Hand-over after the visit to a contract cleaning firm that looks after supermarkets, clinics and stations. They want a self-driving floor cleaning robot that sweeps, scrubs and dries hard indoor floors in one pass while people are about. They plan on 3,000 a year across their branches.

**The sites**
- Doorways are 800 mm clear, and aisles are 1.2 m wide. It must turn round on the spot in an aisle.
- It parks under counters, so at most 780 mm high and 750 mm long.
- Floors are wet with detergent and have hollows and bumps of 3 mm. Ramps are 1 in 12, driven with full tanks.

**The work**
- Scrub at least 350 mm wide, sweep at least 450 mm, and leave the floor dry.
- At least 12 litres of clean water, and room for as much dirty.
- Five hours' scrubbing on a charge, at a mean draw of 250 W.
- Travel at 1 m/s. No more than 85 kg dry, for van ramps.

**Their docks exist already**
- They charge 25.6 V packs at up to 17 A.
- Two contacts stand 120 mm apart, 383 mm above the floor. Two water couplings stand 170 mm apart at 330 mm. All reach 80 mm out from the dock.

**People**
- An emergency stop to ISO 13850. It must not roll off down a ramp when power fails.
- Staff must be able to push a dead one away, with a grip at 850 mm or higher.
- Night crews carry no tools. Litter, brushes, wiping edges and the dirty-water filter are theirs to clean or change.

**Money**
They compare us with a walk-behind machine plus wages. We need to build it for about 4,500 euros.

**Us**
We have the usual equipment maker's shop: machining, sheet metal, welding, painting, electronics and final assembly. Around us are moulders of plastics and rubber, foundries, forges, extruders, spring makers and stockists of drives and sensors.

**Design reasoning**

**What has to fit between the wheels**

I start with weight and slope. I allow 75 kg dry and 31 kg of water with both tanks brim full, so 106 kg or 1,040 N. A 1 in 12 ramp pulls back with 86 N, and I add 21 N for rolling at 2 percent: 107 N in all.

To turn on the spot I want two driven wheels on one axle and a castor. The axle goes to the rear, and the scrubbing gear sits between it and the castor. That gap is short. The castor's wheels sweep back to x = -280 and the 140 mm tyres begin at x = -70, which leaves 210 mm.

A disc brush of the required 350 mm would need 140 mm more than that, and the robot would pass 800 mm in length. It would also push litter about instead of lifting it. Two rollers of 72 mm, 74 mm apart, take 146 mm. They turn against each other and throw litter over the rear one into a drawer. The bristles are 394 mm wide. A side brush at the right front corner brings the swept width to about 505 mm.

For the wheels I compare geared motors on separate axles with hub motors. The first means axles, bearings, seals and brakes to buy and keep dry. A hub motor brings all of that with it, which suits the cost. Two give 2 x 6 / 0.07 = 171 N rated against 107 N needed. At 165 rpm they run at 1.2 m/s. Their spring-applied brakes hold 2 x 8 / 0.07 = 229 N against 86 N on the ramp, and each has a hand release.

**A deck that stays level as it wears**

The rollers could hang on a swinging arm. With a 200 mm arm, a drop of 8 mm for wear and hollows would tip the deck so that one roller stood 3 mm higher than the other. I use two 20 mm stainless rods in plain bearings 80 mm long, so both rollers keep equal contact. The actuator's pin lies in a slot with 14 mm of float. With the actuator fully down, new bristles can follow the floor 8 mm down and 6 mm up.

Each roller has its own 78 W motor and a 12:44 toothed belt, which gives about 820 rpm and 0.85 N m. I allow 60 N on each roller and a friction of 0.35: 0.35 x 60 x 0.036 = 0.76 N m. That is close enough to need a test.

The deck's housing has one section from end to end, so it is an aluminium extrusion, sawn and drilled. The left end plate comes off with two thumb screws, and the rollers pull out that way.

**Drying in bends**

A squeegee fixed to the frame would swing out of the wet track in every bend. Mine trails from an upright pin ahead of the axle and swings 14 degrees each way. A single arm would change the blades' angle at every hollow: 3 mm on an 84 mm arm is 2 degrees. Two parallel links of that length keep the angle. A rope lifts the bar 25 mm and hangs slack at work.

If the bar snags, the wheels can pull 2 x 16 / 0.07 = 457 N at the floor. Across the screw and pin holes of the 5 mm steel hanger that is 457 x 153.5 / (101 x 25 / 6), or about 167 MPa. At the pivot hole of the 4 mm carrier it is 457 x 78 / (61.6 x 16 / 6) = 217 MPa. The steel yields at 235 MPa, so the carrier has 8 percent left, and the moving machine's blow comes on top. A thicker carrier, or catches that let go first, must be worked out; the plastic bar and its catches are to be tested.

The rear blade is 597 mm wide, about 100 mm beyond the bristles on each side. The bar therefore stands wider than the body, so each end carries a guard roller. Levers release the bar, and four hand knobs release the blades.

**Two tanks, one of them under suction**

A single tank with a flexible bag for clean water would be lower. But the suction that fills the dirty side would pull on the bag too. I have the height, so I stack two separate tanks.

The fan gives up to 15 kPa. Lifting solid water to the inlet at 597 mm takes 5.9 kPa. On a 280 x 400 mm roof, 15 kPa is 1,680 N, so the dirty tank gets 5 mm walls, V grooves and two hollow ties from floor to roof. The clean tank sees no suction and gets 4 mm. Whether its roof bears the full dirty tank, and the dirty tank its suction, without creeping is still to be calculated. Both are rotationally moulded HDPE, which makes closed hollow shapes from modest tools. Such tanks vary in size, so foam pads take up the scatter, and the dirty tank's cover seals on the tank itself.

**Frame and covers**

A cast frame would need tooling and machining. Laser-cut steel needs no tool, and folding gives it its feet and flanges, so the cost aim decides for steel. The chassis is a flat 6 mm plate. If the castor ever carries half the laden weight, 520 N at 357 mm ahead, the section at the squeegee pin sees 520 x 315 / 2,814 = 58 MPa. Upright frames of 3 mm carry the tanks, and the front one also holds the electronics, away from the water fittings at the back.

The covers are PC-ABS, about 3 mm thick with draft. If a mould costs 60,000 euros and lasts three years, it adds about 7 euros a machine, less than trimming formed sheet by hand. The wheel discs are die cast.

**Power, leads and the stop**

The battery is 25.6 V and 50 Ah, 1,280 Wh, and lies flat on the chassis to keep the weight low. The stop button has two contacts. Each works its own relay, and the relays are in series, so one welded contact can't keep the motors live. The wheel brakes close when their supply falls.

A lidar looks out of a slot low in the body. Cameras and ultrasonic sensors cover what it misses, such as glass and drops. The front shell's sensors meet in a hub behind the screen, so one plug frees the shell. Free loops of cable serve the lid and the moving deck. Charging pads and water ports sit in a flat recess at the dock's heights. The squeegee reaches 45 mm behind the pads, 53 mm when swung, inside the dock's 80 mm.

**Building and serving it**

The lifts, nose and lower cover go on the chassis first, then the wheels. The brush deck and squeegee come up from below. Battery, frames and tanks follow from above and the fan from the front, then the top plate, handle and covers. Tank fittings are welded and leak-tested on the bench. Crews reach the litter drawer behind a magnetic door, and the filter under the lid.

**Check against the brief**

Several needs below are still open, five for want of a part: something to catch the machine when it tips back, a brake lever on the grip, a side brush that comes off by hand, a switch at the litter drawer's door, and yellow behind the stop button. The model that follows has none of them, and all hold up its release.

- Doorway: met for 800 mm. 636 mm over the guard rollers; with the bar fully swung, 345 mm from the centreline on one side.
- Length and height: met, about 670 of 750 mm with brush and swung squeegee, and 695 of 780 mm.
- Turning: met, a circle of about 1.01 m in a 1.2 m aisle.
- Scrubbing and sweeping widths: met, 394 mm for 350 and about 505 for 450. Drying is to be tested.
- Water: met, for 12 L each. Up to the full floats, clean is 272 x 415 x 120 mm = 13.5 L, with 2.5 L of it below the lower float, which only warns. Dirty is about 95,000 mm² x 147 mm, less 0.6 L for ties and recess, or 13.4 L.
- Five hours: 1,280 / 250 = 5.1 h, to be tested. This is my thinnest margin. Fan and rollers at full rating draw at least 336 W, which would give 3.8 h at most, and an ageing battery has no reserve: with 3 percent lost it falls short even at 250 W. It needs a larger pack or a lower draw.
- Speed: met, 1.2 m/s for 1. Ramp: drive and brakes suffice. I estimate that it tips backwards at 13 degrees with both tanks full, against a 4.8 degree ramp; that and the tyres' grip in the wet are to be tested. I put the centre of mass at a third of the raised grip's height, so with the brakes closed a pull there of 1,040 x tan 13° / 3 = 80 N tips it onto staff, and less does so with empty tanks. Catching it is missed. Feet at the rear must let the bar pull out beneath them, 81 mm high with its screws, and stay inside the dock's 80 mm, which ends 250 mm behind the axle. There they touch the floor only at about 19 degrees. By about 11 degrees the bar, which can rise 30 mm, is already jammed between floor and chassis. Whether feet can reach the floor before it, or the bar and its hanger are to carry the fall, has to be worked out and then tested.
- Mass: not shown. 75 kg is my allowance against 85; parts and leads must be added up.
- Uneven floor: the deck has the travel until 5 mm of bristle has worn away; the rollers are due for change then. Hollows narrower than the deck or the squeegee are left to the bend of bristles and blades; to be tested. Detergent: the roller and side brush motors need a sealing grade, and PC-ABS a test for cracks.
- Dock: positions and voltage met. The 17 A load the 20 A fuse to 85 percent for hours, so its rating must be settled for that heat; docking to be tested.
- Stop to ISO 13850: missed, as the red button stands on grey; the lid needs a yellow field there. The stopping itself is to be tested. Safety among people: missed as long as the catch against tipping, the brake lever on the grip, the switch at the drawer's door and the keying of the bumper's plugs are open; the rest is to be tested.
- Pushing a dead one: missed, though the grip's height is met, 958 mm for 850. The brakes' release levers sit low inside the wheels, so reaching them is to be tested. Freed there on a ramp, it rolls off with nobody at the grip: a lever on the grip must free both brakes by cable, and only while held. How the cables follow the handle's 280 mm of travel, and what pull the two brakes need, has to be worked out.
- Tool-free care: met for litter, rollers, wiping edges and filter; missed for the side brush, whose hub is held by a set screw. A catch worked by hand must replace it. How it takes the motor's torque, and holds the hub up when litter snags the bristles, has to be worked out.
- Cost: not costed; parts, moulds and labour must be summed against 4,500 euros before release. Folded steel, hub motors, one actuator type for both lifts and moulded covers serve it.

Some weak spots stay open, and two below can hurt someone: the bumper's plugs and the open drawer. The battery comes out only after the covers and tanks. The litter drawer holds only about 0.9 L up to its front lip. Whether the firm can work with both is still to be asked. Some plugs on the control board are alike, so labels keep their leads apart. A bumper lead in a float's socket would leave a blow to someone unfelt, so the bumper's plugs must be keyed to fit only their own sockets, which the model doesn't show yet. Nothing senses a missing drawer or filter; a way to stop the machine then must be found. With the drawer out, a hand can reach the turning rollers, so safety is missed here: a switch at the door must cut the drives when it opens. With the deck up, the rollers' end plate comes out through the door's steel strike 132 mm above the floor, 4 mm under the top of its gap. Where a switch, its magnet and its lead can sit clear of that has to be worked out.

design.py (build123d, millimetres) builds the pieces and their assembly, and ends with product, the parts list, where each made piece names the folder of its shop programs. Its other words: bodies: what moves as one, the first standing still; joins: how the copies of a body hold; joints: a tree, each at 0 in the pose drawn; stops: copies that meet at the end of a range; loops: pins that close a linkage; couples: gears, screws, belts and cables; rolls: how it runs on the floor; springs: their two ends; cables: drawn only; order: each copy with the way it comes from, and how far; show: about six seconds of the product at work; along: threaded on before the wire is fixed; bends: pressed aside as the other moves; carries: the load of its use; yearly: how many are made in a year; spec: the ratings, loads, sizes and flows of such a product; drives: what moves each axis. Part 1 of 5:

FILE: design.py
"""Floor cleaning robot: sweeps, scrubs and dries. Origin on the floor under the drive axle, +x to the rear, +y to the robot's right."""

import functools
import math

from build123d import *


X, Y, Z = Vector(1, 0, 0), Vector(0, 1, 0), Vector(0, 0, 1)
SIDES = (-1, 1)  # left, right
CUT, KEEP = Mode.SUBTRACT, Mode.INTERSECT
WALL, LONG_FLOW = 3, 0.4  # moulded covers, and what the front shell's field has more
DRAFT = 1
CLEAR = {3: 3.4, 4: 4.5, 5: 5.5, 6: 6.6, 8: 9}  # clearance holes by thread
PILOT, BOSS = 2.7, 7  # for 3.5 screws in plastic
DOWEL, DOWEL_FREE = (4, 12), 4.1  # locating pins, and their holes in the piece that comes off
CLIPS = {4: (9, 0.7, 3.34), 6: (12, 0.7, 5.26), 9: (18.5, 1.1, 7.63)}  # DIN 6799 by groove: outside, thickness, throat

# Upper body. A plan is: front x, front radius, corner, side radius, widest x, half width, side radius, corner, rear x, rear radius.
SKIN_LOW_Z, SKIN_LOW = 225, (-344, 714, 100, 750, -62, 269, 750, 64, 191, 2000)
SKIN_HIGH_Z, SKIN_HIGH = 640, (-292, 680, 57, 620, -65, 229, 620, 40, 146, 2000)
SHELL_FOOT, SLOT_TOP, SHELL_TOP = 156, 227, 643
SLOT_EDGE = [(-112, SLOT_TOP, 30), (-66, SHELL_FOOT, 45)]  # where the lidar slot ends
PANEL_EDGE = [(32, SHELL_FOOT - 1, 75), (-169, 484, 75), (-87, SHELL_TOP - 2, 42)]
PANEL_PROUD, PANEL_LAP, PANEL_BEVEL, SHELL_DIP = 5.5, 12, 12, 17
PANEL_DROP_X, REAR_TOP = 104, 623  # the top edge drops for the status light
REAR_SEAM = ((203, SHELL_FOOT), (164, SHELL_TOP))  # y and z of the seam to the rear cover
SONAR_Z, SONAR_PITCH, SONAR_D = 261, 30, 19
SONAR_FRONT_Y, SONAR_SIDE_X, SONAR_REAR_X, FLAP_X = 152, -205, 87, -115
SONAR_PLATE, FLAP, PLATE_SEAT = (90, 51), (74, 50), 20  # sizes, and the taper of their seats
DIMPLE = (14, 1.3)  # for a finger nail, under each flap

# Screen head, lamps and sensor pod
SCREEN_AT, SCREEN_LEAN = (-330, 0, 593), 27.5
SEAM_AT, SEAM_LEAN = (-306.5, 0, 581), 22
SCREEN_FACE = [(127, -92, 34), (142, 92, 34)]
SCREEN_SEAM = [(133, -98, 38), (147, 95, 38)]
HEAD_FOOT = [(74, 484, 10), (92, 453, 10), (144, 453, 34), (148, 672, 20)]
GLASS_INSET, GLASS_T, DISPLAY = 5.5, 1.8, (229, 149, 6)  # 10.1 inch module
BEZEL_SCREWS = [(s * 122, v) for s in SIDES for v in (-42, 45)]
LAMP_AT, LAMP_DIP, LAMP_D = (-321, 107, 461), 35, 29
EYE_Z, EYE, EYE_FRAME = 459, (33, 47), (3, 0.7)  # upper depth camera, and the step round its window
POD_FOOT, POD_RIM = (50, 251, 429), (44, 261, 368)  # half width, bottom, top
POD_RIM_X = (-343, -337)
POD_FLOOR_AT, POD_FLOOR_DIP, POD_FLOOR, POD_WINDOW = (-323, 0, 313), 28, (35, 52), (23, 33)
POD_SURROUND = (3.5, 2.5)  # round the window: width and height
CAMERA_Z, CAMERA_D, CAMERA_HOLE = 352, 17, 17.5
POD_SEAT_X, CAMERA_SCREWS, LINE_SCREWS = -304, [(s * 22, 350) for s in SIDES], [(s * 25, 318) for s in SIDES]
EYE_SEAT_X, EYE_SCREWS = -296, [(s * 29, 455) for s in SIDES]

# Lower deck: left and right plans at its foot; the right front corner is tighter, for the side brush.
DECK_FOOT, DECK_CREASE, DECK_TOP, DECK_LEAN = 50, 135, 177, 0.065
DECK_LEFT = (-417, 580, 122, 1490, -60, 275.5, 700, 75, 188, 2000)
DECK_RIGHT = (-417, 1400, 46, 2400, -60, 275.5, 700, 75, 188, 2000)
DECK_CROWNS = [(-348, 700, corner, flank_r, -60, 267, 690, 67, 179, 2000) for corner, flank_r in ((160, 1000), (112, 1300))]
NECK, NECK_END_X, NECK_RIB = [(-272, 68, 20), (-139, 255, 8)], -48, (-82, 6, 200)  # the rib: x, height, top
WHEEL_ARCH = [(-37, DECK_FOOT - 1, 0), (-35, 112, 48), (110, 129, 200), (200, 134, 0)]
DOOR_X, DOOR_TOP = (-281, -52), 134
DOOR_MAGNETS, STRIKE_Y = [(-225, 122), (-63, 122)], -250
STRIKE_X, STRIKE_FOOT, STRIKE_GAP = (-236, -53), 114, (-213, -72, 136)  # the gap lets the bin through
BUMPER_TOP, BUMPER_PROUD, BUMPER_ENDS, BUMPER_NOTCH_X, BUMPER_TRAVEL = 93, 8, (-293, -216), -306, 5
BUMPER_PIN_Y, BUMPER_PIN_Z, BUMPER_SEAT_X, BUMPER_TAB_X = 124, 68, -396, -378
BUMPER_SWITCH_Y, BUMPER_STOP_Y, BUMPER_SWITCH_T = 101, 146, 6
NOSE_AT, NOSE_LEAN, NOSE_WINDOW = (-381, 0, 150), 36, (80, 22)
NOSE_SCREWS, NOSE_SEAT_Z = [(-360, s * 62) for s in SIDES], 149
DECK_SCREWS = [(x, s * y) for x, y in ((-274, 115), (-275, 195), (-30, 236), (58, 232)) for s in SIDES]
APRON_Y, APRON_SCREWS = 221, [(x, s * y) for x, y in ((112, 210), (143, 130)) for s in SIDES]
NECK_SCREWS = [(x, s * y) for x, y in ((-265.3, 52), (-174, 194)) for s in SIDES]
PANEL_PEG, REAR_PEG, PEG_TAB_Z, TAB_T = (85, 236), (165, 110), DECK_TOP + 1.5, 2.5

# Lid and handle
LID_FOOT, LID_TOP, RIM_WIDTH, RIM_PROUD = 646, 678, 32, 1.5
LID_PLAN = (-269.5, 9000, 60, 620, -65, 229, 620, 40, 145, 2000)
LID_SEAM_X, HINGE_X, HINGE_Z, GRIP_X = -20, 53, 658, 73.1
HINGE_SEAT_Y, HINGE_LUG_Y, HINGE_CAP = 213, 209, (17, 15)
FISHEYE_X, FISHEYE_BOSS, FISHEYE_TOP, FISHEYE_HOLE = -109, 76, 692, 16.5
STOP_X, POWER_X, PLINTH = -43, -222, (24, 1.5)  # the stop button's plinth: half width, height
LID_MAGNETS, LID_RESTS = [(-203, s * 165) for s in SIDES], [(LID_SEAM_X - 7, s * 31) for s in SIDES]
HANDLE_X, HANDLE_Y, HANDLE_TRAVEL, TUBE_D, TUBE_WALL = 123, 130, 280, 16, 2
HANDLE_BUSH_L, RING_SEAT, FINGER_NOTCH = 40, (22, 1.6), (14, 100, 660)

# Steel frame
CHASSIS_Z, CHASSIS_T = 156, 6
FLOOR_Z = CHASSIS_Z + CHASSIS_T
FRAME_T, BULKHEAD_X, REAR_FRAME_X = 3, -186, 101  # their faces toward the tanks
TOP_Z, TOP_T = 630, 4
TOP_FACE = TOP_Z + TOP_T
SHELL_SCREWS = [(x, s * y) for x, y in ((-243, 176), (-125, 208)) for s in SIDES]
PANEL_SCREWS = [(-45, 211), (15, 207)]
REAR_SCREWS, REAR_SEAT_X = [(s * HANDLE_Y, 520) for s in SIDES], 152.5
VENTS = [(s * 58, z) for s in SIDES for z in range(496, 601, 13)]
STRIP_X, STRIP_HALF = 134, 60
LIGHT_SCREWS = [(113, s * 181) for s in SIDES]
COVER_SCREWS = [(x, s * 160) for x in (0, 80) for s in SIDES]
DOCK_X, DOCK = 165, (105, 252, 410)  # the flat recess in the rear cover: half width, bottom, top
PAD_Y, PAD_Z, PAD, PORT_Y, PORT_Z, PORT_D = 60, 383, (60, 26, 5), 85, 330, 20  # the water ports lie below the pads
LUG_T, LUG_DROP, LUG_L = 1, 8.5, 14
REAR_EYE_Z, REAR_EYE, REAR_EYE_X = 228, (64, 24), 181
REAR_EYE_SCREWS = [(s * (REAR_EYE[0] / 2 + 9), REAR_EYE_Z) for s in SIDES]
PAD_HOLES = (-20, 20)
FISHEYE_SCREWS, FISHEYE_SEAT_Z = [(FISHEYE_X, s * 22) for s in SIDES], 679

# Running gear
WHEEL_D, WHEEL_IN, WHEEL_OUT, DISC_OUT = 140, 191, 238, 246
WHEEL_Z = WHEEL_D / 2
DISC_SCREW_R, DISC_SCREW_PHASE, DISC_SEAT = 61, 6, 2.4
AXLE_D, AXLE_FLATS, BRACKET_T, BRACKET_Y = 16, 13, 5, 188
BRACKET_SCREWS, BRACKET_DOWELS = [(s * 28, y) for s in SIDES for y in (146, 166)], [(s * 28, 156) for s in SIDES]
CASTER_X, CASTER_TRAIL, CASTER_D = -337, 20, 64
CASTER_SCREWS = [(CASTER_X + a * 22, b * 31) for a in SIDES for b in SIDES]
NOSE_Z, NOSE_T, NOSE_WEB_X = 88, 4, -293
NOSE_BRACKET_SCREWS = [(-314, y) for y in (-150, -70, 70, 150)]
BRUSH_AT, BRUSH_R, TUFTS, TUFT_DIP, TUFT_PHASE, TUFT_ROOT = (-346, 210), 99, 9, 32, 6, 13
BRUSH_SCREWS = [(BRUSH_AT[0] + a * 11, BRUSH_AT[1] + b * 11) for a in SIDES for b in SIDES]
BRUSH_SET_Z, TUFT_SOCKET, HUB_PROFILE = 73, 5.9, [(4, 43), (18, 43), (26, 57), (26, 62), (13, 66), (13, 81), (4, 81)]

# Brush deck, drawn 10 above the floor
ROLLER_XS, ROLLER_Z, ROLLER_D, ROLLER_HALF = (-220, -146), 46, 72, 200
DECK_RANGE = (-18, 18)  # new bristles touch at -10; the rest is for their wear and for hollows in the floor
END_Y, END_T, END_X, END_FOOT = 208, 6, (-262, -73), 22
END_OUT = END_Y + END_T
STUDS = [(x, 29) for x in (-248, -200, -172, -124, -82)]
SKIRT_X, SKIRT_FOOT, SKIRT_TOP, SKIRT_T, STRIP_T = (-255, -75), 10, 42, 2, 3
INNER_SKIRT_X, INNER_SKIRT_TOP, INNER_SCREWS = (-240, -78), 32, [(x, 27) for x in (-232, -200, -166, -124, -86)]
BEARING, BEARING_SEAT, CAP_D, CAP_T, CAP_SCREWS = (10, 22, 6), 21.99, 38, 3, [(s * 12, 9) for s in SIDES]  # 6900 bearings
CARTRIDGE, CARTRIDGE_Y, CARTRIDGE_SCREWS = (26.8, 16, 41), 203, [(s * 14, 10) for s in SIDES]  # diameter, length, flange
ROOF_Z, ROOF_TOP, LEDGE_Z, HOOD_TOP, HOUSING_FOOT = 87, 92, 77, 129, 34
END_SCREWS, HOOD_SCREW, END_DOWELS = [(-243, 86), (-199, 88)], (-79.5, 122), [(-257, 70), (-79, 40.5)]
SPRAY_X, SPRAY_YS, SPRAY_D, SPRAY_INLET = -256, (-150, -50, 50, 150), 6, (95, 27)
BELT_PITCH, PULLEY_TEETH, BELT_LENGTHS, BELT_Y, BELT_W = 3, (12, 44), (255, 294), 221, 9  # HTD 3M
PULLEY_R = [n * BELT_PITCH / math.tau - 0.38 for n in PULLEY_TEETH]
BELT_SPANS = [(free + math.sqrt(free ** 2 - 8 * (PULLEY_R[1] - PULLEY_R[0]) ** 2)) / 4 for free in (length - sum(PULLEY_TEETH) * BELT_PITCH / 2 for length in BELT_LENGTHS)]
MOTOR_Z, MOTOR_L, MOTOR_HOLES, MOTOR_SET_Y = 114.5, 92, [(15.5, 0), (0, 15.5), (-15.5, 0), (0, -15.5)], 217  # one screw of the four lies between the belt's spans
BELT_LEANS = [math.degrees(math.acos((MOTOR_Z - ROLLER_Z) / gap)) for gap in BELT_SPANS]
MOTOR_XS = [x - gap * math.sin(math.radians(lean)) for x, gap, lean in zip(ROLLER_XS, BELT_SPANS, BELT_LEANS)]
DRIVE_TOP, GUARD_FOOT, GUARD_SCREWS, GUARD_DEPTH = 136, 21, [(sum(ROLLER_XS) / 2, 29), (-183, 118)], BELT_Y + BELT_W + 6 - END_OUT
DOG_Y = 194
BIN_X, BIN_Y, BIN_Z, BIN_LIP, BIN_WALL = (-171, -76.6), (-END_OUT, END_Y - 1), (ROLLER_Z, 114), 96, 2.2
BIN_DRAW, BIN_ARCH, BIN_TONGUE, BIN_GRIP = 2 * END_OUT + 10, 39.5, (-150, -122), (-140, -100, -264)  # the door keeps the bin in by its grip

# Deck lift
DECK_X, ROD_Y, ROD_D, ROD_L, ROD_HOLE, ROD_CROSS = -222, 85, 20, 172, (15, 20), 7
GUIDE, GUIDE_FLANGE, GUIDE_SCREWS = (20.1, 32, 80), (54, 8, 4), [(a * 15.2, b * 15.2) for a in SIDES for b in SIDES]  # flange: diameter, height, under the screws
FORK_PIN, FLOAT, FORK_HOLE, FORK_HALF, FORK_T, ACTUATOR_HOLE = 26, 14, 19, 8.5, 2, 27
DECK_SPRING, BUMPER_SPRING = (27, 1.8), (10, 0.9)

# Squeegee: its front and rear walls are arcs, given by x in the middle and radius.
BAR_FRONT, BAR_REAR, BAR_HALF, BAR_FOOT, BAR_TOP = (169, 682), (215, 520), 301, 12, 52
BLADE_T, BLADE_TOP, CORE_TOP, BLADE_NOTCHES, OUTLET_X = 3, BAR_TOP - WALL, 40, range(-21, 22, 6), 192  # the blades seat on the body's roof
BAR_RECESSES, OUTLET_LEAN = (-20, -12, -4, 4, 12, 20), 45
BLADE_BEND = 2  # how far the bar sinks on its blades before the casters bear
SQUEEGEE_X, SQUEEGEE_RANGE, CARRIER_T = 105, (-12, 25), 4  # under 0 the rope hangs slack, and the bar follows the floor
CARRIER_TOP = BAR_TOP + CARRIER_T
GUARD_AT, GUARD_D, GUARD_H = (105, 293), 50, 17
TRAIL_AT, TRAIL_D, TRAIL, TRAIL_SEAT = (81, 271), 28, 10, 44
TRAIL_Z = TRAIL_D / 2 + BLADE_BEND
KNOBS = [(x, s * y) for x, y in ((160, 174), (135, 252)) for s in SIDES]
LATCH_AT, LEVER_X, LEVER_Z, LEVER_H, LEVER_HUB = (168, 136), 120, 72, 22, 32
LEVER_SWING, LEVER_CAP_T, WAVE, LEVER_STOP = 30, 2, 0.6, (LEVER_X - 5.8, LATCH_AT[1] + 11.5)
LEVER_OUT, LEVER_END, HOOK_HOLLOW = 24, 70, 0.7  # drag seats the collar in the hook's hollow, past centre

# The squeegee trails on two parallel links, swings about an upright pin and rolls about a sleeve
SWING_X, SWING, SWING_PIN, ROLL = -42, 14, 12, 2
HANGER_X, HANGER_FOOT, HANGER_T, THRUST_T = -63, 27, 5, 5
HANGER_SCREWS = [(x, s * 48) for x in (-47, -25) for s in SIDES]
BLOCK_X, BLOCK_HALF, BLOCK_Z = (-54, -10), 18, (HANGER_FOOT + HANGER_T + THRUST_T, CHASSIS_Z - HANGER_T - THRUST_T - 0.5)
LINK_X, LINK_L, LINK_ZS, LINK_T, LINK_PIN = -22, 84, (60, 96), 3, 8
LINK_HALF, KNUCKLE_X, KNUCKLE_Z = BLOCK_HALF + 0.3 + LINK_T, (48, 80), (48, 126)
ROLL_Z, ROLL_STOP_Z, ROLL_STOP, FLANGE_X = sum(LINK_ZS) / 2, 108, (6, 20), KNUCKLE_X[1] + 0.3
ANCHORS, ANCHOR, SQUEEGEE_SPRING, SPRING_Y = [(LINK_X, 44), (LINK_X + LINK_L, 118)], (6, 35), (12, 1.4), 33
ROPE_TOP, EYE_BOLT = 127, (16, 8)

# Turned pieces. Sleeves: bore, diameter, length, flange and its thickness.
BUMPER_SLEEVE, HINGE_SLEEVE = (3.8, 7, BUMPER_TAB_X + NOSE_T - BUMPER_SEAT_X, 12, 1.5), (4.2, 6.2, HINGE_SEAT_Y - HINGE_LUG_Y + WAVE, 11.5, 1)
LATCH_COLLAR, ROLLER_SLEEVE, LEVER_SLEEVE = (5.3, 9, CARRIER_T + 0.2, 16, 20), (5.3, 8.2, GUARD_H + 0.4, 12, 1.5), (5.3, 8.2, LEVER_HUB + WAVE)
ROLL_SLEEVE = (6.3, 11.9, FLANGE_X - KNUCKLE_X[0], 18, 2)
STUB, STUB_COLLAR = (BEARING[0], 13, 178), ROLLER_HALF + 0.3  # diameter, collar, y of the inner end; y of the collar
IDLER_END, DRIVE_END = END_OUT + 0.5, BELT_Y + BELT_W + 2
SWING_PIN_Z, SWING_GROOVES = (HANGER_FOOT - 4, CHASSIS_Z + 4), (HANGER_FOOT - 1.4, CHASSIS_Z)
BUSH_BORE, BUSH_FLANGE, BUSH_HOLE = TUBE_D + 0.2, 4, 20

# Tanks, battery and boards
BATTERY_X, BATTERY_HALF, BATTERY_H, STRAP_X, STRAP_W = (-150, 40), 165, 130, -72, 60
BATTERY_PLUGS = [(-40, 93), (-75, 93)]  # power and CAN: y, and height over its foot
STRAP_Z = FLOOR_Z + BATTERY_H - 3
STRAP_SCREWS = [(STRAP_X + a * 18, b * 183) for a in SIDES for b in SIDES]
CRADLE_Z, CRADLE_Y, CRADLE_TOP = 296, 218, 420
CRADLE_SCREWS = [(x, z) for x in (BULKHEAD_X + 14, REAR_FRAME_X - 14) for z in (320, 405)]
FOOT_SCREWS = [(x, s * y) for x in (BULKHEAD_X + 15, REAR_FRAME_X - 15) for y in (136, 160) for s in SIDES]
TOP_SCREWS = [(BULKHEAD_X - 16, y) for y in (-125, 0, 125)] + [(REAR_FRAME_X + 17, s * 88) for s in SIDES]
REAR_GAP = (75, 303)  # the tanks' fittings rise through it: half width, foot
TANK_PLAY, TANK_PAD, TANK_PAD_Y = 3.5, (20, 240, 5), 160  # foam pads take up the tanks' scatter
TANK_X, CLEAN_Z, DIRTY_Z, CLEAN_HALF, DIRTY_HALF = (BULKHEAD_X + TANK_PLAY, REAR_FRAME_X - TANK_PLAY), (CRADLE_Z + FRAME_T, 445), (445, 622), CRADLE_Y - FRAME_T - TANK_PLAY, 200
CLEAN_WALL, DIRTY_WALL, NEST = 4, 5, (150, 240, 8)
GROOVE, FRONT_GROOVES, REAR_GROOVES, LEFT_GROOVE, FAN_RECESS = (26, 16), (-100, -10), (-105, 105), -42, (30, 42)  # half widths and depths
MOUTH_AT, MOUTH, MOUTH_CORNERS = (-100, -35), (90, 150), (35, 12)  # the unlike corners key the filter box
COVER_KNOB_Y, GASKET_T, COVER_RIM_Z, TANK_BOSS = 100, 6, DIRTY_Z[1] + 4, (20, TOP_FACE - DIRTY_Z[1])
COVER_KNOBS = [(MOUTH_AT[0], MOUTH_AT[1] + s * COVER_KNOB_Y) for s in SIDES]
FILLER_AT, FILLER_D, FILLER_TOP, TANK_TIES = (-60, 170), 36, 640, [(-10, s * 60) for s in SIDES]
OVERFLOW_AT, OVERFLOW_D, OVERFLOW_R, CHANNEL_X = (-25, 178), 16, 25, (-84, -8)
INLET_Z, RISER_X, SUCTION_D, SUCTION_BORE, BEND_R, CUFF = 597, 128, 30, 25, 18, 16
DRAIN_Y, DRAIN_Z, DRAIN_VALVE_Z, DRAIN_THREAD = 40, 472, 281, 36
BARBS = {"clean": [(-62, 318), (-62, 380)], "dirty": [(68, 470)]}
FLOATS = {"clean": [(-34, 325), (-34, 423)], "dirty": [(-34, 597)]}
FAN_AT, FAN_HORN, FAN_EAR = (88, 562), (-225, 50), 63
FAN_SPIGOT, SNORKEL_X, EXHAUST_AT = 14, -128, (-180, 50)
COOLER_AT, COOLER, COOLER_SCREWS = (-268, 150), (60, 25), [(a * 25, b * 25) for a in SIDES for b in SIDES]
FAN_SCREWS = [(FAN_AT[0] + FAN_EAR * math.cos(math.radians(a)), FAN_AT[1] + FAN_EAR * math.sin(math.radians(a))) for a in (35, 145, 290)]
BOARD, BOARD_T, BOARD_HOLES, STANDOFF = (150, 100), 1.6, [(a * 69, b * 44) for a in SIDES for b in SIDES], 10
POWER_AT, CONTROL_AT, DRIVE_AT, COMPUTER_AT = (-95, 565), (-95, 455), (-90, 345), (140, 375)
HATCH, HATCH_T, HATCH_SCREWS = (-214, -136, 16), 2, [(-235, y) for y in (-146, 26)]  # over the fuses and the head's plug: rear edge and sides
HEAD_SOCKET_AT, HEAD_SOCKET_HOLES, HEAD_HUB = (5, 594), [(0, s * 20) for s in SIDES], (120, 44, 14)
LID_WAY = (72, -200, 16)  # x, y and diameter of the hole for the lid's cables
POWER_PLUGS = {"battery": (-55, -30), "socket": (-55, 25), "pads": (-65, 0), "monitor": (-50, 40), "key": (-14, 40), "lid": (8, 40), "computer": (50, 40),
               "wheels": (-30, -41), "fan": (-10, -40), "front roller": (10, -40), "rear roller": (30, -40), "link": (50, -40)}
CONTROL_PLUGS = {"side brush": (-50, -40), "deck lift": (-30, -40), "squeegee lift": (-10, -40), "feed pump": (10, -40), "drain pump": (20, -40), "valve": (30, -40), "link": (50, -40),
                 "computer": (-55, 40), "wheels": (-41, 40), "rear sonar": (-26, 40), "head": (-8, 40), "clean float": (10, 40), "dirty float": (20, 40), "right bumper": (30, 40), "left bumper": (40, 40), "full float": (50, 40),
                 "battery": (-66, 25), "monitor": (-65, 12), "fill valve": (65, -25), "cooling fan": (65, -15), "status light": (65, -5)}
DRIVE_HOLES, COMPUTER_HOLES = [(s * 69, 0) for s in SIDES], [(0, s * 84) for s in SIDES]
DRIVE_PORTS = {name: Plane((u, v, 32), x_dir=X) for name, u, v in (("supply", -50, -30), ("CAN", -50, -10), ("right wheel", -50, 15), ("left wheel", 50, -25))}
COMPUTER_PORTS = {name: Plane((20 * k - 30, s * 73, 21.5), x_dir=X, z_dir=Y * s) for s, names in (
    (1, ("fisheye", "CAN", "head")), (-1, ("rear camera", "nose camera", "lidar", "supply"))) for k, name in enumerate(names)}
PUMP_AT, PUMP_HOLES, VALVE_AT, FILL_VALVE_AT, VALVE_HOLES = (28, 203), (-40, 40), (-100, -207), (112, -80), (-30, 30)
WATER_SCREWS = [*((PUMP_AT[0] + d, s * PUMP_AT[1]) for d in PUMP_HOLES for s in SIDES), *((VALVE_AT[0] + d, VALVE_AT[1]) for d in VALVE_HOLES), *((FILL_VALVE_AT[0], FILL_VALVE_AT[1] + d) for d in VALVE_HOLES)]
SOCKET_AT, SOCKET_HOLES, LIDAR_X, LIDAR_HOLE_Y, SLOT_T = (FLAP_X, 234), (-23, 23), -298, 31, 3
HANDLE_SHELF, HANDLE_BRACKET_W, HANDLE_SCREWS = 540, 64, [(s * 22, 497) for s in SIDES]
TUBE_Z = (250, 658)
STOP_PIN_Z = HANDLE_SHELF - FRAME_T - HANDLE_TRAVEL - 2
STRIKE_SCREWS = [(x, -232) for x in (-165, -95)]
CHASSIS_WAYS = [(60, -150), (60, 150), (-243, -48), (100, 188)]  # holes for cables and hoses
EAR, FOOT = 3.5, 3  # the ears of the cameras, the feet of the other bought units


# ---------------------------------------------------------------- outlines and features

def top(z=0):
    """Plan at height z: outlines are (x, y)."""
    return Plane.XY.offset(z)


def front(x=0):
    """Section at x: outlines are (y, z), depths run along +x."""
    return Plane.YZ.offset(x)


def side(y=0):
    """Section at y: outlines are (x, z), depths run along -y."""
    return Plane.XZ.offset(-y)


def facing(at, lean):
    """A face that looks forward, leaning back by lean."""
    return Plane(at, x_dir=-Y, z_dir=(-math.cos(math.radians(lean)), 0, math.sin(math.radians(lean))))


def span(u0, u1, v0, v1, r=0):
    return [(u0, v0, r), (u1, v0, r), (u1, v1, r), (u0, v1, r)]


def rect(w, h, r=0, at=(0, 0)):
    return span(at[0] - w / 2, at[0] + w / 2, at[1] - h / 2, at[1] + h / 2, r)


def both(half):
    """An outline from its half at +u."""
    return [*half, *((-u, *rest) for u, *rest in reversed(half))]


def across(half):
    """An outline from its half at +v."""
    return [*((u, -v, *r) for u, v, *r in half), *reversed(half)]


def mirrored(at):
    return [(at[0], s * at[1]) for s in SIDES]


def around(at, spots):
    return [(at[0] + u, at[1] + v, *r) for u, v, *r in spots]


def arcs(outline, inset=0, most=None):
    """The lines and arcs round corners (u, v, radius), each as start, apex, end and weight."""
    points = [Vector(p[0], p[1]) for p in outline]
    hand = math.copysign(1, sum(a.cross(b).Z for a, b in zip(points, points[1:] + points[:1])))
    corners = []
    for k, p in enumerate(points):
        a, b = (p - points[k - 1]).normalized(), (points[(k + 1) % len(points)] - p).normalized()
        turn = math.atan2(a.cross(b).Z, a.dot(b))
        p = p + Z.cross(a + b) * (hand * inset / (1 + a.dot(b)))
        r = outline[k][2] if len(outline[k]) > 2 else 0
        reach = r and max(max(r - inset * math.copysign(1, turn * hand), 0.4) * math.tan(abs(turn) / 2), most or 0)
        corners.append((p - a * reach, p, p + b * reach, math.cos(turn / 2)))
    pieces = []
    for corner, following in zip(corners, corners[1:] + corners[:1]):
        pieces += [corner, (corner[2], (corner[2] + following[0]) / 2, following[0], 1)]
    return [c for c in pieces if (c[0] - c[2]).length > 1e-6]


def wire(ring):
    return Wire([Edge.make_line(a, c) if w > 1 - 1e-9 else Edge.make_three_point_arc(a, ((a + c) / 2 + b * w) / (1 + w), c) for a, b, c, w in ring])


def ring(plane, outline, inset=0, depth=0):
    return [(*(plane.from_local_coords(p + Z * depth) for p in c[:3]), c[3]) for c in arcs(outline, inset, most=1)]


def prism(plane, outline, depth, draft=0, inset=0):
    """An outline drawn out from its plane, narrowing by draft."""
    first = wire(arcs(outline, inset))
    if not draft:
        return plane * Solid.extrude(Face(first), Z * depth)
    last = Pos(0, 0, depth) * wire(arcs(outline, inset + abs(depth) * math.tan(math.radians(draft))))
    return plane * Solid.make_loft([first, last], ruled=True)


def block(x0, x1, y0, y1, z0, z1):
    return Solid.make_box(abs(x1 - x0), abs(y1 - y0), abs(z1 - z0), Plane((min(x0, x1), min(y0, y1), min(z0, z1))))


def peg(at, way, d, length, draft=0):
    """A round pin from at along way, narrowing by draft."""
    plane = Plane(at, z_dir=way)
    if draft:
        return Solid.make_cone(d / 2, d / 2 - length * math.tan(math.radians(draft)), length, plane)
    return Solid.make_cylinder(d / 2, length, plane)


def pad(plane, outline, depth, draft=0, inset=0, mode=Mode.ADD):
    add(prism(plane, outline, depth, draft, inset), mode=mode)


def pocket(plane, outline, depth, draft=0, inset=0):
    pad(plane, outline, depth, draft, inset, CUT)


def bosses(plane, spots, d, depth, draft=0, mode=Mode.ADD):
    add([peg(plane.from_local_coords(tuple(s[:2])), plane.z_dir * math.copysign(1, depth), d, abs(depth), draft) for s in spots], mode=mode)


def holes(plane, spots, d, depth, draft=0):
    bosses(plane, spots, d, depth, draft, CUT)


def posts(feet, way, into, short_of, d=BOSS, bore=PILOT + 0.1):
    """Cored screw posts that run from their feet along way into a wall; their holes end at its inner face."""
    add([peg(foot, way, d, 45, -0.6) & into for foot in feet])
    add([peg(foot, way, bore, 45, 0.5) & short_of for foot in feet], mode=CUT)


def turned(profile, plane=Plane.XY, mode=Mode.ADD):
    """A profile of (radius, height, corner) revolved about the plane's normal."""
    add(plane * Solid.revolve(Plane.XZ * Face(wire(arcs(profile))), 360, Axis.Z), mode=mode)


def folded(path, t):
    """The section of a sheet whose one face runs along path, the metal on its left; inside bend radius t."""
    points = [Vector(*p) for p in path]
    near, far = [], []
    for k, p in enumerate(points):
        a = (p - points[k - 1] if k else points[1] - p).normalized()
        b = (points[k + 1] - p).normalized() if k + 1 < len(points) else a
        q, turn = p + Z.cross(a + b) * (t / (1 + a.dot(b))), round(a.cross(b).Z)
        near.append((p.X, p.Y, turn and (2 * t if turn > 0 else t)))
        far.append((q.X, q.Y, turn and (t if turn > 0 else 2 * t)))
    return near + far[::-1]


def blend(a, b, share):
    return [tuple(p + (q - p) * share for p, q in zip(m, n)) for m, n in zip(a, b)]


def flowing(rings, rounds=None):
    """A solid lofted through rings. rounds: for a ring's number, the shares of the spans before and after it that its crease is rounded over."""
    tiers, last = [], rings[0]
    for k in range(1, len(rings)):
        if k in (rounds or {}):
            before, after = blend(rings[k], rings[k - 1], rounds[k][0]), blend(rings[k], rings[k + 1], rounds[k][1])
            tiers += [[last, before]] * (rounds[k][0] < 1) + [[before, rings[k], after]]
            last = after
        else:
            tiers += [[last, rings[k]]] * ((last[0][0] - rings[k][0][0]).length > 1e-6)
            last = rings[k]
    faces = [Face.make_bezier_surface([list(c[:3]) for c in column], [[1, c[3], 1] for c in column]) for tier in tiers for column in zip(*tier)]
    faces += [Face(Wire([Edge.make_bezier(a, b, c, weights=[1, w, 1]) for a, b, c, w in end])) for end in (rings[0], rings[-1])]
    solid = Solid(Shell(faces))
    return solid if solid.volume > 0 else Solid(solid.wrapped.Complemented())


def plan_arcs(plan, inset=0):
    """The right half of a plan, front to rear, as centre, radius and end point of each arc."""
    x0, r0, c0, s0, xw, w, s1, c1, x1, r1 = plan
    centres = [Vector(x0 + r0, 0), None, Vector(xw, w - s0), Vector(xw, w - s1), None, Vector(x1 - r1, 0)]
    radii = [r0, c0, s0, s1, c1, r1]
    for k in (1, 4):
        a, b, ra, rb = centres[k - 1], centres[k + 1], radii[k - 1] - radii[k], radii[k + 1] - radii[k]
        way, gap = (b - a).normalized(), (b - a).length
        along = (ra * ra - rb * rb + gap * gap) / (2 * gap)
        centres[k] = max((a + way * along + Z.cross(way) * (s * math.sqrt(ra * ra - along * along)) for s in SIDES), key=lambda p: p.Y)
    ways = [centres[1] - centres[0], centres[1] - centres[2], Y, centres[4] - centres[3], centres[4] - centres[5], X]
    return [(c, r - inset, c + way.normalized() * (r - inset)) for c, r, way in zip(centres, radii, ways)]


def plan_ring(z, right, left=None, inset=0):
    halves = []
    for plan in (right, left or right):
        start, half = Vector(plan[0] + inset, 0), []
        for centre, r, end in plan_arcs(plan, inset):
            out = (start + end) / 2 - centre
            half.append((start + Z * z, centre + out * (r / out.length) ** 2 + Z * z, end + Z * z, out.length / r))
            start = end
        halves.append(half)
    flip = lambda p: Vector(p.X, -p.Y, p.Z)
    return halves[0] + [(flip(c), flip(b), flip(a), w) for a, b, c, w in reversed(halves[1])]


def skin_plan(z):
    share = (z - SKIN_LOW_Z) / (SKIN_HIGH_Z - SKIN_LOW_Z)
    return [a + (b - a) * share for a, b in zip(SKIN_LOW, SKIN_HIGH)]


@functools.cache
def skin(inset=0, z0=SHELL_FOOT - 20, z1=SHELL_TOP + 20):
    """The upper body's outer form, or a surface inset from it."""
    return flowing([plan_ring(z, skin_plan(z), inset=inset) for z in (z0, z1)])


def well(inset, z):
    """The room inside the upper body's top edge, drafted to open upward from z."""
    return flowing([plan_ring(z + rise, skin_plan(SHELL_TOP), inset=inset + 0.2 - rise * 0.02) for rise in (0, 45)])


def skin_x(y, z, inset=0):
    """Where the front of the upper body lies."""
    centre, r, _ = next(a for a in plan_arcs(skin_plan(z), inset) if abs(y) <= a[2].Y)
    return centre.X - math.sqrt(r * r - (abs(y) - centre.Y) ** 2)


def skin_y(x, z, inset=0):
    """Where its right side lies."""
    centre, r, _ = next(a for a in plan_arcs(skin_plan(z), inset) if x <= a[2].X)
    return centre.Y + math.sqrt(r * r - (x - centre.X) ** 2)


def on_skin(spot, size, hand=1, inset=0):
    """The plane of a plate let into the upper body at sonar height: on the side at ("x", x), or the front at ("y", y)."""
    def point(du, dz):
        u, z = spot[1] + du, SONAR_Z + dz
        return Vector(u, hand * skin_y(u, z, inset), z) if spot[0] == "x" else Vector(skin_x(u, z, inset), hand * u, z)
    along, up = (point(size[0] / 3, 0) - point(-size[0] / 3, 0)).normalized(), point(0, 1) - point(0, -1)
    along *= math.copysign(1, along.cross(up).dot(point(0, 0) - Vector(SKIN_LOW[4], 0, SONAR_Z)))
    return Plane(point(0, 0), x_dir=along, z_dir=along.cross(up))


def draped(flat, behind=0, limit=None):
    """A ring drawn as (y, z), laid on the front of the upper body; it stays behind the ring limit."""
    laid = []
    for k, (a, b, c, w) in enumerate(flat):
        mid = ((a + c) / 2 + b * w) / (1 + w)
        xa, xm, xc = (skin_x(p.X, p.Y) + behind for p in (a, mid, c))
        xs = [xa, (xm * (1 + w) - (xa + xc) / 2) / w, xc]
        xs = [max(x, p.X + 5 + behind) for x, p in zip(xs, limit[k])] if limit else xs
        laid.append((*(Vector(x, p.X, p.Y) for x, p in zip(xs, (a, b, c))), w))
    return laid


def along_edge(corners, section, hand):
    """A cutter that follows an edge (x, z, radius) on the body's side; section: points (ahead of the edge, depth under the skin)."""
    stations = []
    for a, b, c, w in arcs(corners)[:-1]:
        edge = Edge.make_bezier(a, b, c, weights=[1, w, 1])
        count = max(round(edge.length / 14), 2)
        stations += [(edge @ (k / count), edge % (k / count)) for k in range(count)]
    sections = []
    for p, way in stations:
        spots = [(p + Z.cross(way) * ahead, depth) for ahead, depth in section]
        sections.append(Wire.make_polygon([(q.X, hand * (skin_y(q.X, q.Y) - depth), q.Y) for q, depth in spots]))
    return Solid.make_loft(sections)


# ---------------------------------------------------------------- covers

SCREEN, SEAM, NOSE = facing(SCREEN_AT, SCREEN_LEAN), facing(SEAM_AT, SEAM_LEAN), facing(NOSE_AT, NOSE_LEAN)
POD_FACE = facing(POD_FLOOR_AT, -POD_FLOOR_DIP)
LAMPS = [facing((LAMP_AT[0], s * LAMP_AT[1], LAMP_AT[2]), -LAMP_DIP) for s in SIDES]
SHELL_SONARS = [on_skin(spot, SONAR_PLATE, s) for spot in (("y", SONAR_FRONT_Y), ("x", SONAR_SIDE_X)) for s in SIDES]
PANEL_SONAR = on_skin(("x", SONAR_REAR_X), SONAR_PLATE, 1, -PANEL_PROUD)
FLAPS = [on_skin(("x", FLAP_X), FLAP, s) for s in SIDES]


def plate_seat(plane, size):
    return prism(plane.offset(2), rect(*size, 13), -8, PLATE_SEAT, inset=-2 * math.tan(math.radians(PLATE_SEAT)))


def head_form(inset):
    (u0, v0, r0), upper = SCREEN_SEAM
    seam = ring(SEAM, [(-u, v, r) for u, v, r in both([(HEAD_FOOT[0][0] - 3, v0, 1), (HEAD_FOOT[1][0] - 4, v0, 1), (u0, v0, r0), upper])], inset + 0.4, 2)
    foot = lambda out: arcs(both(HEAD_FOOT), inset - out, most=1)
    buried = ring(front(SEAM_AT[0] + 60), both(HEAD_FOOT), inset - 1 if inset else 12)
    if inset:
        return flowing([seam, draped(foot(0), 0, seam), buried])
    return flowing([seam, draped(foot(0), 0, seam), draped(foot(9), 1.2, seam), buried], {1: (0.3, 0.9)})


def pod_rim(inset):
    w, z0, z1 = POD_RIM
    lean = math.degrees(math.atan2(POD_RIM_X[1] - POD_RIM_X[0], z1 - z0))
    return facing((sum(POD_RIM_X) / 2 + inset, 0, (z0 + z1) / 2), lean), rect(-2 * w, z1 - z0, 37)


def pod_form(inset):
    w, z0, z1 = POD_FOOT
    foot, (plane, rim) = span(-w, w, z0, z1, 42), pod_rim(inset)
    return flowing([ring(plane, rim, inset + 1.5), draped(arcs(foot, inset + 4), inset), draped(arcs(foot, inset - 3), inset + 1), ring(front(POD_SEAT_X), foot, inset + 3)], {1: (0.5, 0.9)})


def pod_funnel(inset):
    plane, rim = pod_rim(0)
    return flowing([ring(plane, rim, 4 - 1.3 * inset, 1), ring(POD_FACE, rect(-POD_FLOOR[0], POD_FLOOR[1], 12), -0.6 * inset, -inset)])


def lamp_form(plane, inset):
    d = LAMP_D + 3 - 2 * inset
    root = front(plane.origin.X + 28).shift_origin(plane.origin + Vector(28, 0, 3))
    return flowing([ring(plane, rect(-d, d, d / 2), 0, -inset), ring(root, rect(d + 10, d + 10, d / 2 + 5))])


@functools.cache
def shell_form(inset):
    """The front shell's outer form with head, lamps and pod, or a surface inset from it."""
    with BuildPart() as form:
        add(skin(inset and inset + LONG_FLOW))
        add(head_form(inset))
        add(pod_form(inset))
        add([lamp_form(plane, inset) for plane in LAMPS])
        add(pod_funnel(inset), mode=CUT)
        pocket(SEAM.offset(-inset), span(-170, 170, -115, 130), 60)
    return form.part.solid()


def moulded_shell():
    lap = [(x + PANEL_LAP, z, r) for x, z, r in PANEL_EDGE[:2]]
    with BuildPart() as shell:
        add(shell_form(0))
        room = shell_form(WALL).cut(*(prism(top(TOP_FACE), span(-300, 0, s * 157, s * 260), 40) for s in SIDES))
        add(room, mode=CUT)
        add(well(WALL, TOP_FACE + WALL), mode=CUT)
        pocket(top(TOP_FACE - 1), across([(-245, 150, 0), (-228, 172, 20), (-190, 198, 30), (10, 198, 0)]), 20, -DRAFT)
        pad(side(300), [(-400, SLOT_TOP, 0), *SLOT_EDGE, (lap[0][0], SHELL_FOOT, 0), lap[1], (PANEL_EDGE[2][0] + PANEL_LAP, SHELL_TOP, 0), (-400, SHELL_TOP, 0)], 600, mode=KEEP)
        # the shallow dip along each side panel
        dip = [(SHELL_DIP + 4, -0.4), (-1, 1.7), (-PANEL_LAP - 12, 1.7), (-PANEL_LAP - 12, -4), (SHELL_DIP + 4, -4)]
        for s in SIDES:
            add(along_edge([(PANEL_EDGE[0][0] + 17, SHELL_FOOT - 29, 0), PANEL_EDGE[1], (PANEL_EDGE[2][0] + 14, SHELL_TOP + 25, 0)], dip, s), mode=CUT)
        add([plate_seat(p, SONAR_PLATE) for p in SHELL_SONARS] + [plate_seat(p, FLAP) for p in FLAPS], mode=CUT)
        add([peg(p.from_local_coords((0, -FLAP[1] / 2, 0.5)), -p.z_dir, DIMPLE[0] + 2, DIMPLE[1] + 0.5, 60) for p in FLAPS], mode=CUT)
        add(prism(front(-340), rect(*EYE, 7, (0, EYE_Z)), 32, 3, inset=-EYE_FRAME[0] - 1.4).cut((shell_form(0) & block(-345, -300, -40, 40, EYE_Z - 40, EYE_Z + 40)).moved(Pos(EYE_FRAME[1]))), mode=CUT)
        surround = prism(front(-308), rect(*POD_WINDOW, 7, (0, POD_FLOOR_AT[2])), -32, 2, inset=-POD_SURROUND[0] - 0.4)
        add(surround & prism(POD_FACE.offset(-1), rect(80, 80), POD_SURROUND[1] + 1))
        # sensor bosses
        posts([(POD_SEAT_X, *spot) for spot in CAMERA_SCREWS + LINE_SCREWS] + [(EYE_SEAT_X, *spot) for spot in EYE_SCREWS], -X, shell_form(WALL / 2), shell_form(WALL - 0.1))
        pocket(front(-345), span(-108, 108, 515, SHELL_TOP + 10, 12), 85, DRAFT)
        pocket(front(-322), rect(*EYE, 7, (0, EYE_Z)), 20, 3, inset=-0.5)
        pocket(front(-340), rect(*POD_WINDOW, 7, (0, POD_FLOOR_AT[2])), 30, DRAFT, inset=-0.3)
        holes(front(-335), [(s * LAMP_AT[1], LAMP_AT[2]) for s in SIDES], 18.5, 26, DRAFT)
        holes(top(TOP_FACE), SHELL_SCREWS, CLEAR[4], WALL)
    return shell.part


def make_front_shell():
    with BuildPart() as shell:
        add(moulded_shell())
        holes(SEAM.offset(1), BEZEL_SCREWS, CLEAR[4], -5)
        holes(front(-345), [(0, CAMERA_Z)], CAMERA_HOLE, 30)
    return shell.part

def bezel_form(inset):
    face, seam = both(SCREEN_FACE), both(SCREEN_SEAM)
    edge = [ring(SCREEN, face, 2.5), ring(SCREEN, face)] if not inset else [ring(SCREEN, face, inset + 0.3, -inset - 1.2)]
    return flowing([*edge, ring(SEAM, seam, inset, -0.5 * bool(inset))], None if inset else {1: (1, 0.1)})


def make_bezel():
    with BuildPart() as bezel:
        add(bezel_form(0))
        add(bezel_form(WALL - 0.4), mode=CUT)
        posts([SEAM.from_local_coords(spot) for spot in BEZEL_SCREWS], SEAM.z_dir, bezel_form(1.5), bezel_form(WALL - 0.3))
        pocket(SCREEN.offset(1), both(SCREEN_FACE), -GLASS_T - 1, 8, inset=GLASS_INSET - 0.9)
        pocket(SCREEN, rect(*DISPLAY[:2], 1), -6, inset=-0.7)
    return bezel.part


def seam_side(hand, gap):
    """All that lies outside the seam between side panel and rear cover."""
    (y0, z0), (y1, z1) = REAR_SEAM
    rate = (y1 - y0) / (z1 - z0)
    return prism(front(-300), [(hand * (y0 + gap - 50 * rate), z0 - 50), (hand * 400, z0 - 50), (hand * 400, z1 + 50), (hand * (y1 + gap + 50 * rate), z1 + 50)], 600)


def tab(hole, way, d):
    """A fixing tab that runs from its hole along way, growing for draft."""
    seat = Plane(hole, x_dir=way)
    wedge = prism(Plane(seat.from_local_coords((0, 12)), x_dir=way, z_dir=way.cross(Z)), [(-10, 0), (50, 0), (50, TAB_T + 0.5), (-10, TAB_T - 0.1)], 24)
    return (wedge & prism(seat, across([(-8, 9, 4), (60, 10.5, 0)]), 4)).cut(peg(hole, Z, d, 4))


def side_panel(hand):
    edge = [*PANEL_EDGE, (PANEL_DROP_X - 4, SHELL_TOP - 2, 12), (PANEL_DROP_X + 5, REAR_TOP, 8), (260, REAR_TOP, 0), (260, SHELL_FOOT - 1, 0)]
    run = [(PANEL_EDGE[0][0] + 17, SHELL_FOOT - 29, 0), *PANEL_EDGE[1:], (PANEL_DROP_X + 12, SHELL_TOP - 2, 0)]
    bevel = [(-PANEL_BEVEL - 3, -PANEL_PROUD - 0.7), (2, -PANEL_PROUD + 3.3), (2, -PANEL_PROUD - 4), (-PANEL_BEVEL - 3, -PANEL_PROUD - 4)]
    outside = side(hand * 300)
    with BuildPart() as panel:
        add(skin(-PANEL_PROUD))
        pad(outside, edge, hand * 180, -0.6, inset=0.4, mode=KEEP)
        add(seam_side(hand, 0.3), mode=KEEP)
        add(along_edge(run, bevel, hand), mode=CUT)
        field = [(x + PANEL_BEVEL, z - 10 * (k == 2) - 10 * (k == 0), r) for k, (x, z, r) in enumerate(PANEL_EDGE)] + [(PANEL_DROP_X - 12, SHELL_TOP - 12, 0), (PANEL_DROP_X - 12, 700, 0), (270, 700, 0), (270, SHELL_FOOT - 11, 0)]
        add(skin(WALL - PANEL_PROUD) & prism(outside, field, hand * 200), mode=CUT)
        add(skin(-0.4), mode=CUT)
        # two screw tabs above and a tab for the deck's peg below
        add([tab((x, hand * y, TOP_FACE), Y * hand, CLEAR[4]) & skin(-1.5) for x, y in PANEL_SCREWS])
        add(tab((PANEL_PEG[0], hand * PANEL_PEG[1], PEG_TAB_Z), Y * hand, CLEAR[6]) & skin(-3.5))
        if hand > 0:
            add(plate_seat(PANEL_SONAR, SONAR_PLATE), mode=CUT)
    return panel.part


def make_left_panel():
    return side_panel(-1)


def make_right_panel():
    return side_panel(1)


@functools.cache
def rear_form(inset):
    w, z0, z1 = DOCK
    with BuildPart() as form:
        add(skin(inset - PANEL_PROUD))
        pocket(front(DOCK_X - inset), span(-w, w, z0, z1, 14), 40, -10, inset=-0.85 * inset)
    return form.part.solid()


def make_rear_cover():
    with BuildPart() as cover:
        add(rear_form(0))
        add(rear_form(WALL), mode=CUT)
        pad(side(300), span(120, 260, SHELL_FOOT - 1, REAR_TOP - 0.3), 600, mode=KEEP)
        add([seam_side(s, -0.3) for s in SIDES], mode=CUT)
        inner = [tab((*spot, PEG_TAB_Z), X, CLEAR[6]) for spot in mirrored(REAR_PEG)]
        inner += [peg((REAR_EYE_X, y, z), X, BOSS, 30, -DRAFT) for y, z in REAR_EYE_SCREWS] + [peg((REAR_SEAT_X, y, z), X, 15, 30, -DRAFT) for y, z in REAR_SCREWS]
        add([solid & skin(WALL / 2 - PANEL_PROUD) for solid in inner])
        holes(front(REAR_EYE_X), REAR_EYE_SCREWS, PILOT, 11)
        holes(front(REAR_SEAT_X), REAR_SCREWS, CLEAR[3], 4)
        holes(front(REAR_SEAT_X + 3.5), REAR_SCREWS, 10, 20, -DRAFT)
        pocket(front(205), rect(*REAR_EYE, 6, (0, REAR_EYE_Z)), -16, DRAFT, inset=-0.6)
        holes(front(DOCK_X), [(s * PORT_Y, PORT_Z) for s in SIDES], PORT_D, -WALL)
        holes(front(DOCK_X), [(s * PAD_Y + d, PAD_Z) for s in SIDES for d in PAD_HOLES], CLEAR[3], -WALL)
        add([prism(front(DOCK_X), rect(14, 19, 6, (s * PAD_Y, PAD_Z - 2.5)), -WALL) for s in SIDES], mode=CUT)  # the lugs bear on the pads' own copper
        holes(front(DOCK_X), [(DRAIN_Y, DRAIN_VALVE_Z)], DRAIN_THREAD + 0.5, -WALL)
        add([prism(front(180), rect(70, 5, 2.2, spot), -30, 0.6) for spot in VENTS], mode=CUT)
    return cover.part


def deck_ring(z, inset):
    return plan_ring(z, DECK_RIGHT, DECK_LEFT, inset + (z - DECK_FOOT) * DECK_LEAN)


@functools.cache
def deck_wall(inset):
    """The lower deck's upright wall alone."""
    return flowing([deck_ring(z, inset) for z in (DECK_FOOT - 12, DECK_CREASE + 12)])


def nose_hood(inset):
    w, h = NOSE_WINDOW
    hood = rect(w + 20, h + 16, 18)
    return flowing([ring(NOSE, hood, inset + 1.5, 7 - inset), ring(NOSE, hood, inset, 7 - inset), ring(NOSE, rect(w + 38, h + 26, 22, (0, 2)), inset, -26)], {1: (1, 0.06)})


def nose_funnel(inset):
    flare = 1.45 if inset else 0.92
    rows = [(-0.4 - 0.85 * inset - 16 * flare, 16.5), (-0.4 - 0.85 * inset, 0.5), *[(0.6, -1.2)] * bool(inset)]
    return flowing([ring(NOSE, rect(*NOSE_WINDOW, 9), out, depth) for out, depth in rows])


def nose_throat():
    """Behind the window: room for the camera, and for the core to draw down."""
    w, h = NOSE_WINDOW
    return flowing([ring(NOSE, rect(w, h, 9), -0.3, 0.55), ring(NOSE, rect(w + 1, h + 6, 9, (0, -3)), -0.3, -3.5)])


@functools.cache
def deck_form(inset):
    """The lower deck's outer form with its camera hood and neck, or a surface inset from it."""
    rings = [deck_ring(DECK_FOOT - 10 - inset, inset), deck_ring(DECK_CREASE - inset / 3, inset), *(plan_ring(DECK_TOP - 0.95 * inset, *DECK_CROWNS, inset=0.9 * inset + d) for d in (0, 5))]
    with BuildPart() as form:
        add(flowing(rings, {1: (0.06, 0.09), 2: (0.08, 1)}))
        add(nose_hood(inset))
        add(nose_funnel(inset), mode=CUT)
        pad(top(DECK_TOP - 8), across([*NECK, (NECK_END_X, NECK[1][1], 0)]), SLOT_TOP - DECK_TOP + 8 + inset, 1.5, inset=inset)
    return form.part.solid()


def door_outline():
    return [(DOOR_X[0] - 1, DECK_FOOT - 20, 0), (DOOR_X[1] + 1, DECK_FOOT - 20, 0), (DOOR_X[1], DOOR_TOP, 7), (DOOR_X[0], DOOR_TOP, 7)]


@functools.cache
def deck_shell():
    with BuildPart() as deck:
        add(deck_form(0))
        add(deck_form(WALL), mode=CUT)
        pocket(side(300), [(-450, 0, 0), (-450, DECK_FOOT, 0), (WHEEL_ARCH[0][0], DECK_FOOT, 5), *WHEEL_ARCH[1:], (200, 0, 0)], 600)
        pocket(side(300), [(-450, 40, 0), (BUMPER_NOTCH_X + 2, 40, 0), (BUMPER_NOTCH_X, BUMPER_TOP + 0.4, 3), (-450, BUMPER_TOP + 0.4, 0)], 600)
        pocket(side(-290), door_outline(), -60, inset=-0.3)
        for s in SIDES:
            pad(top(DECK_TOP - 2), span(NECK_RIB[0] - 1.2, NECK_RIB[0] + 1.2, s * (NECK[1][1] - 2), s * (NECK[1][1] + NECK_RIB[1])), NECK_RIB[2] - DECK_TOP + 2, DRAFT)
        # the opening for the frame, the bosses and the pegs
        pocket(top(SLOT_TOP + 5), across([(NECK_END_X - 12, 224, 0), (78, 224, 20), (116, 184, 20), (150, 90, 30), (171, 40, 15)]), DECK_TOP - SLOT_TOP - 9)
        pocket(top(DECK_TOP + 0.5), span(NECK_END_X - 10, 0, -262, 262), 60, -DRAFT)
        bosses(top(SLOT_TOP), NECK_SCREWS, BOSS, -13, DRAFT)
        holes(top(SLOT_TOP), NECK_SCREWS, PILOT + 0.1, -12, 0.5)
        add([peg((x, y, FLOOR_Z), Z, BOSS, DECK_TOP - FLOOR_Z - 1.5, -DRAFT) for x, y in DECK_SCREWS + APRON_SCREWS])
        holes(top(FLOOR_Z), DECK_SCREWS + APRON_SCREWS, PILOT + 0.1, 12, 0.5)
        posts([(*spot, NOSE_SEAT_Z) for spot in NOSE_SCREWS], Z, deck_form(WALL / 2), deck_form(WALL - 0.1))
        bosses(top(DECK_TOP - 1), [(x, s * y) for x, y in (PANEL_PEG, REAR_PEG) for s in SIDES], 5.6, 7, 4)
        add(nose_throat(), mode=CUT)
    return deck.part


def apron_room(gap):
    return prism(top(120), span(70, 300, -APRON_Y - gap, APRON_Y + gap), 70, math.copysign(0.6, -gap))


def make_deck_cover():
    with BuildPart() as deck:
        add(deck_shell())
        add(apron_room(0.1), mode=CUT)
    return deck.part


def make_rear_apron():
    with BuildPart() as apron:
        add(deck_shell())
        add(apron_room(-0.1), mode=KEEP)
    return apron.part


def make_roller_door():
    with BuildPart() as door:
        add(deck_wall(0))
        add(deck_wall(WALL - 0.4), mode=CUT)
        pad(side(-290), door_outline(), -60, inset=0.3, mode=KEEP)
        pocket(top(DECK_FOOT), span(-300, 0, -300, 0), -30)
        # magnet cups
        posts([(x, STRIKE_Y, z) for x, z in DOOR_MAGNETS], -Y, deck_wall(1), deck_wall(WALL - 0.5), 13, 8.5)
        holes(side(STRIKE_Y), DOOR_MAGNETS, 10.1, 3)
    return door.part


@functools.cache
def bumper_form(inset):
    rows = [(DECK_FOOT + inset, 2.4), (DECK_FOOT + 5 + inset / 2, BUMPER_PROUD - 1), (BUMPER_TOP - 9 - inset / 2, BUMPER_PROUD + 1), (BUMPER_TOP - inset, 2.2)]
    lips = [] if inset else [(DECK_FOOT + 0.12, -2.5), (BUMPER_TOP - 0.6, -2.5)]
    return flowing([deck_ring(z, inset - proud) for z, proud in lips[:1] + rows + lips[1:]], {2 - bool(inset): (0.4, 0.08), 3 - bool(inset): (0.08, 0.25)})
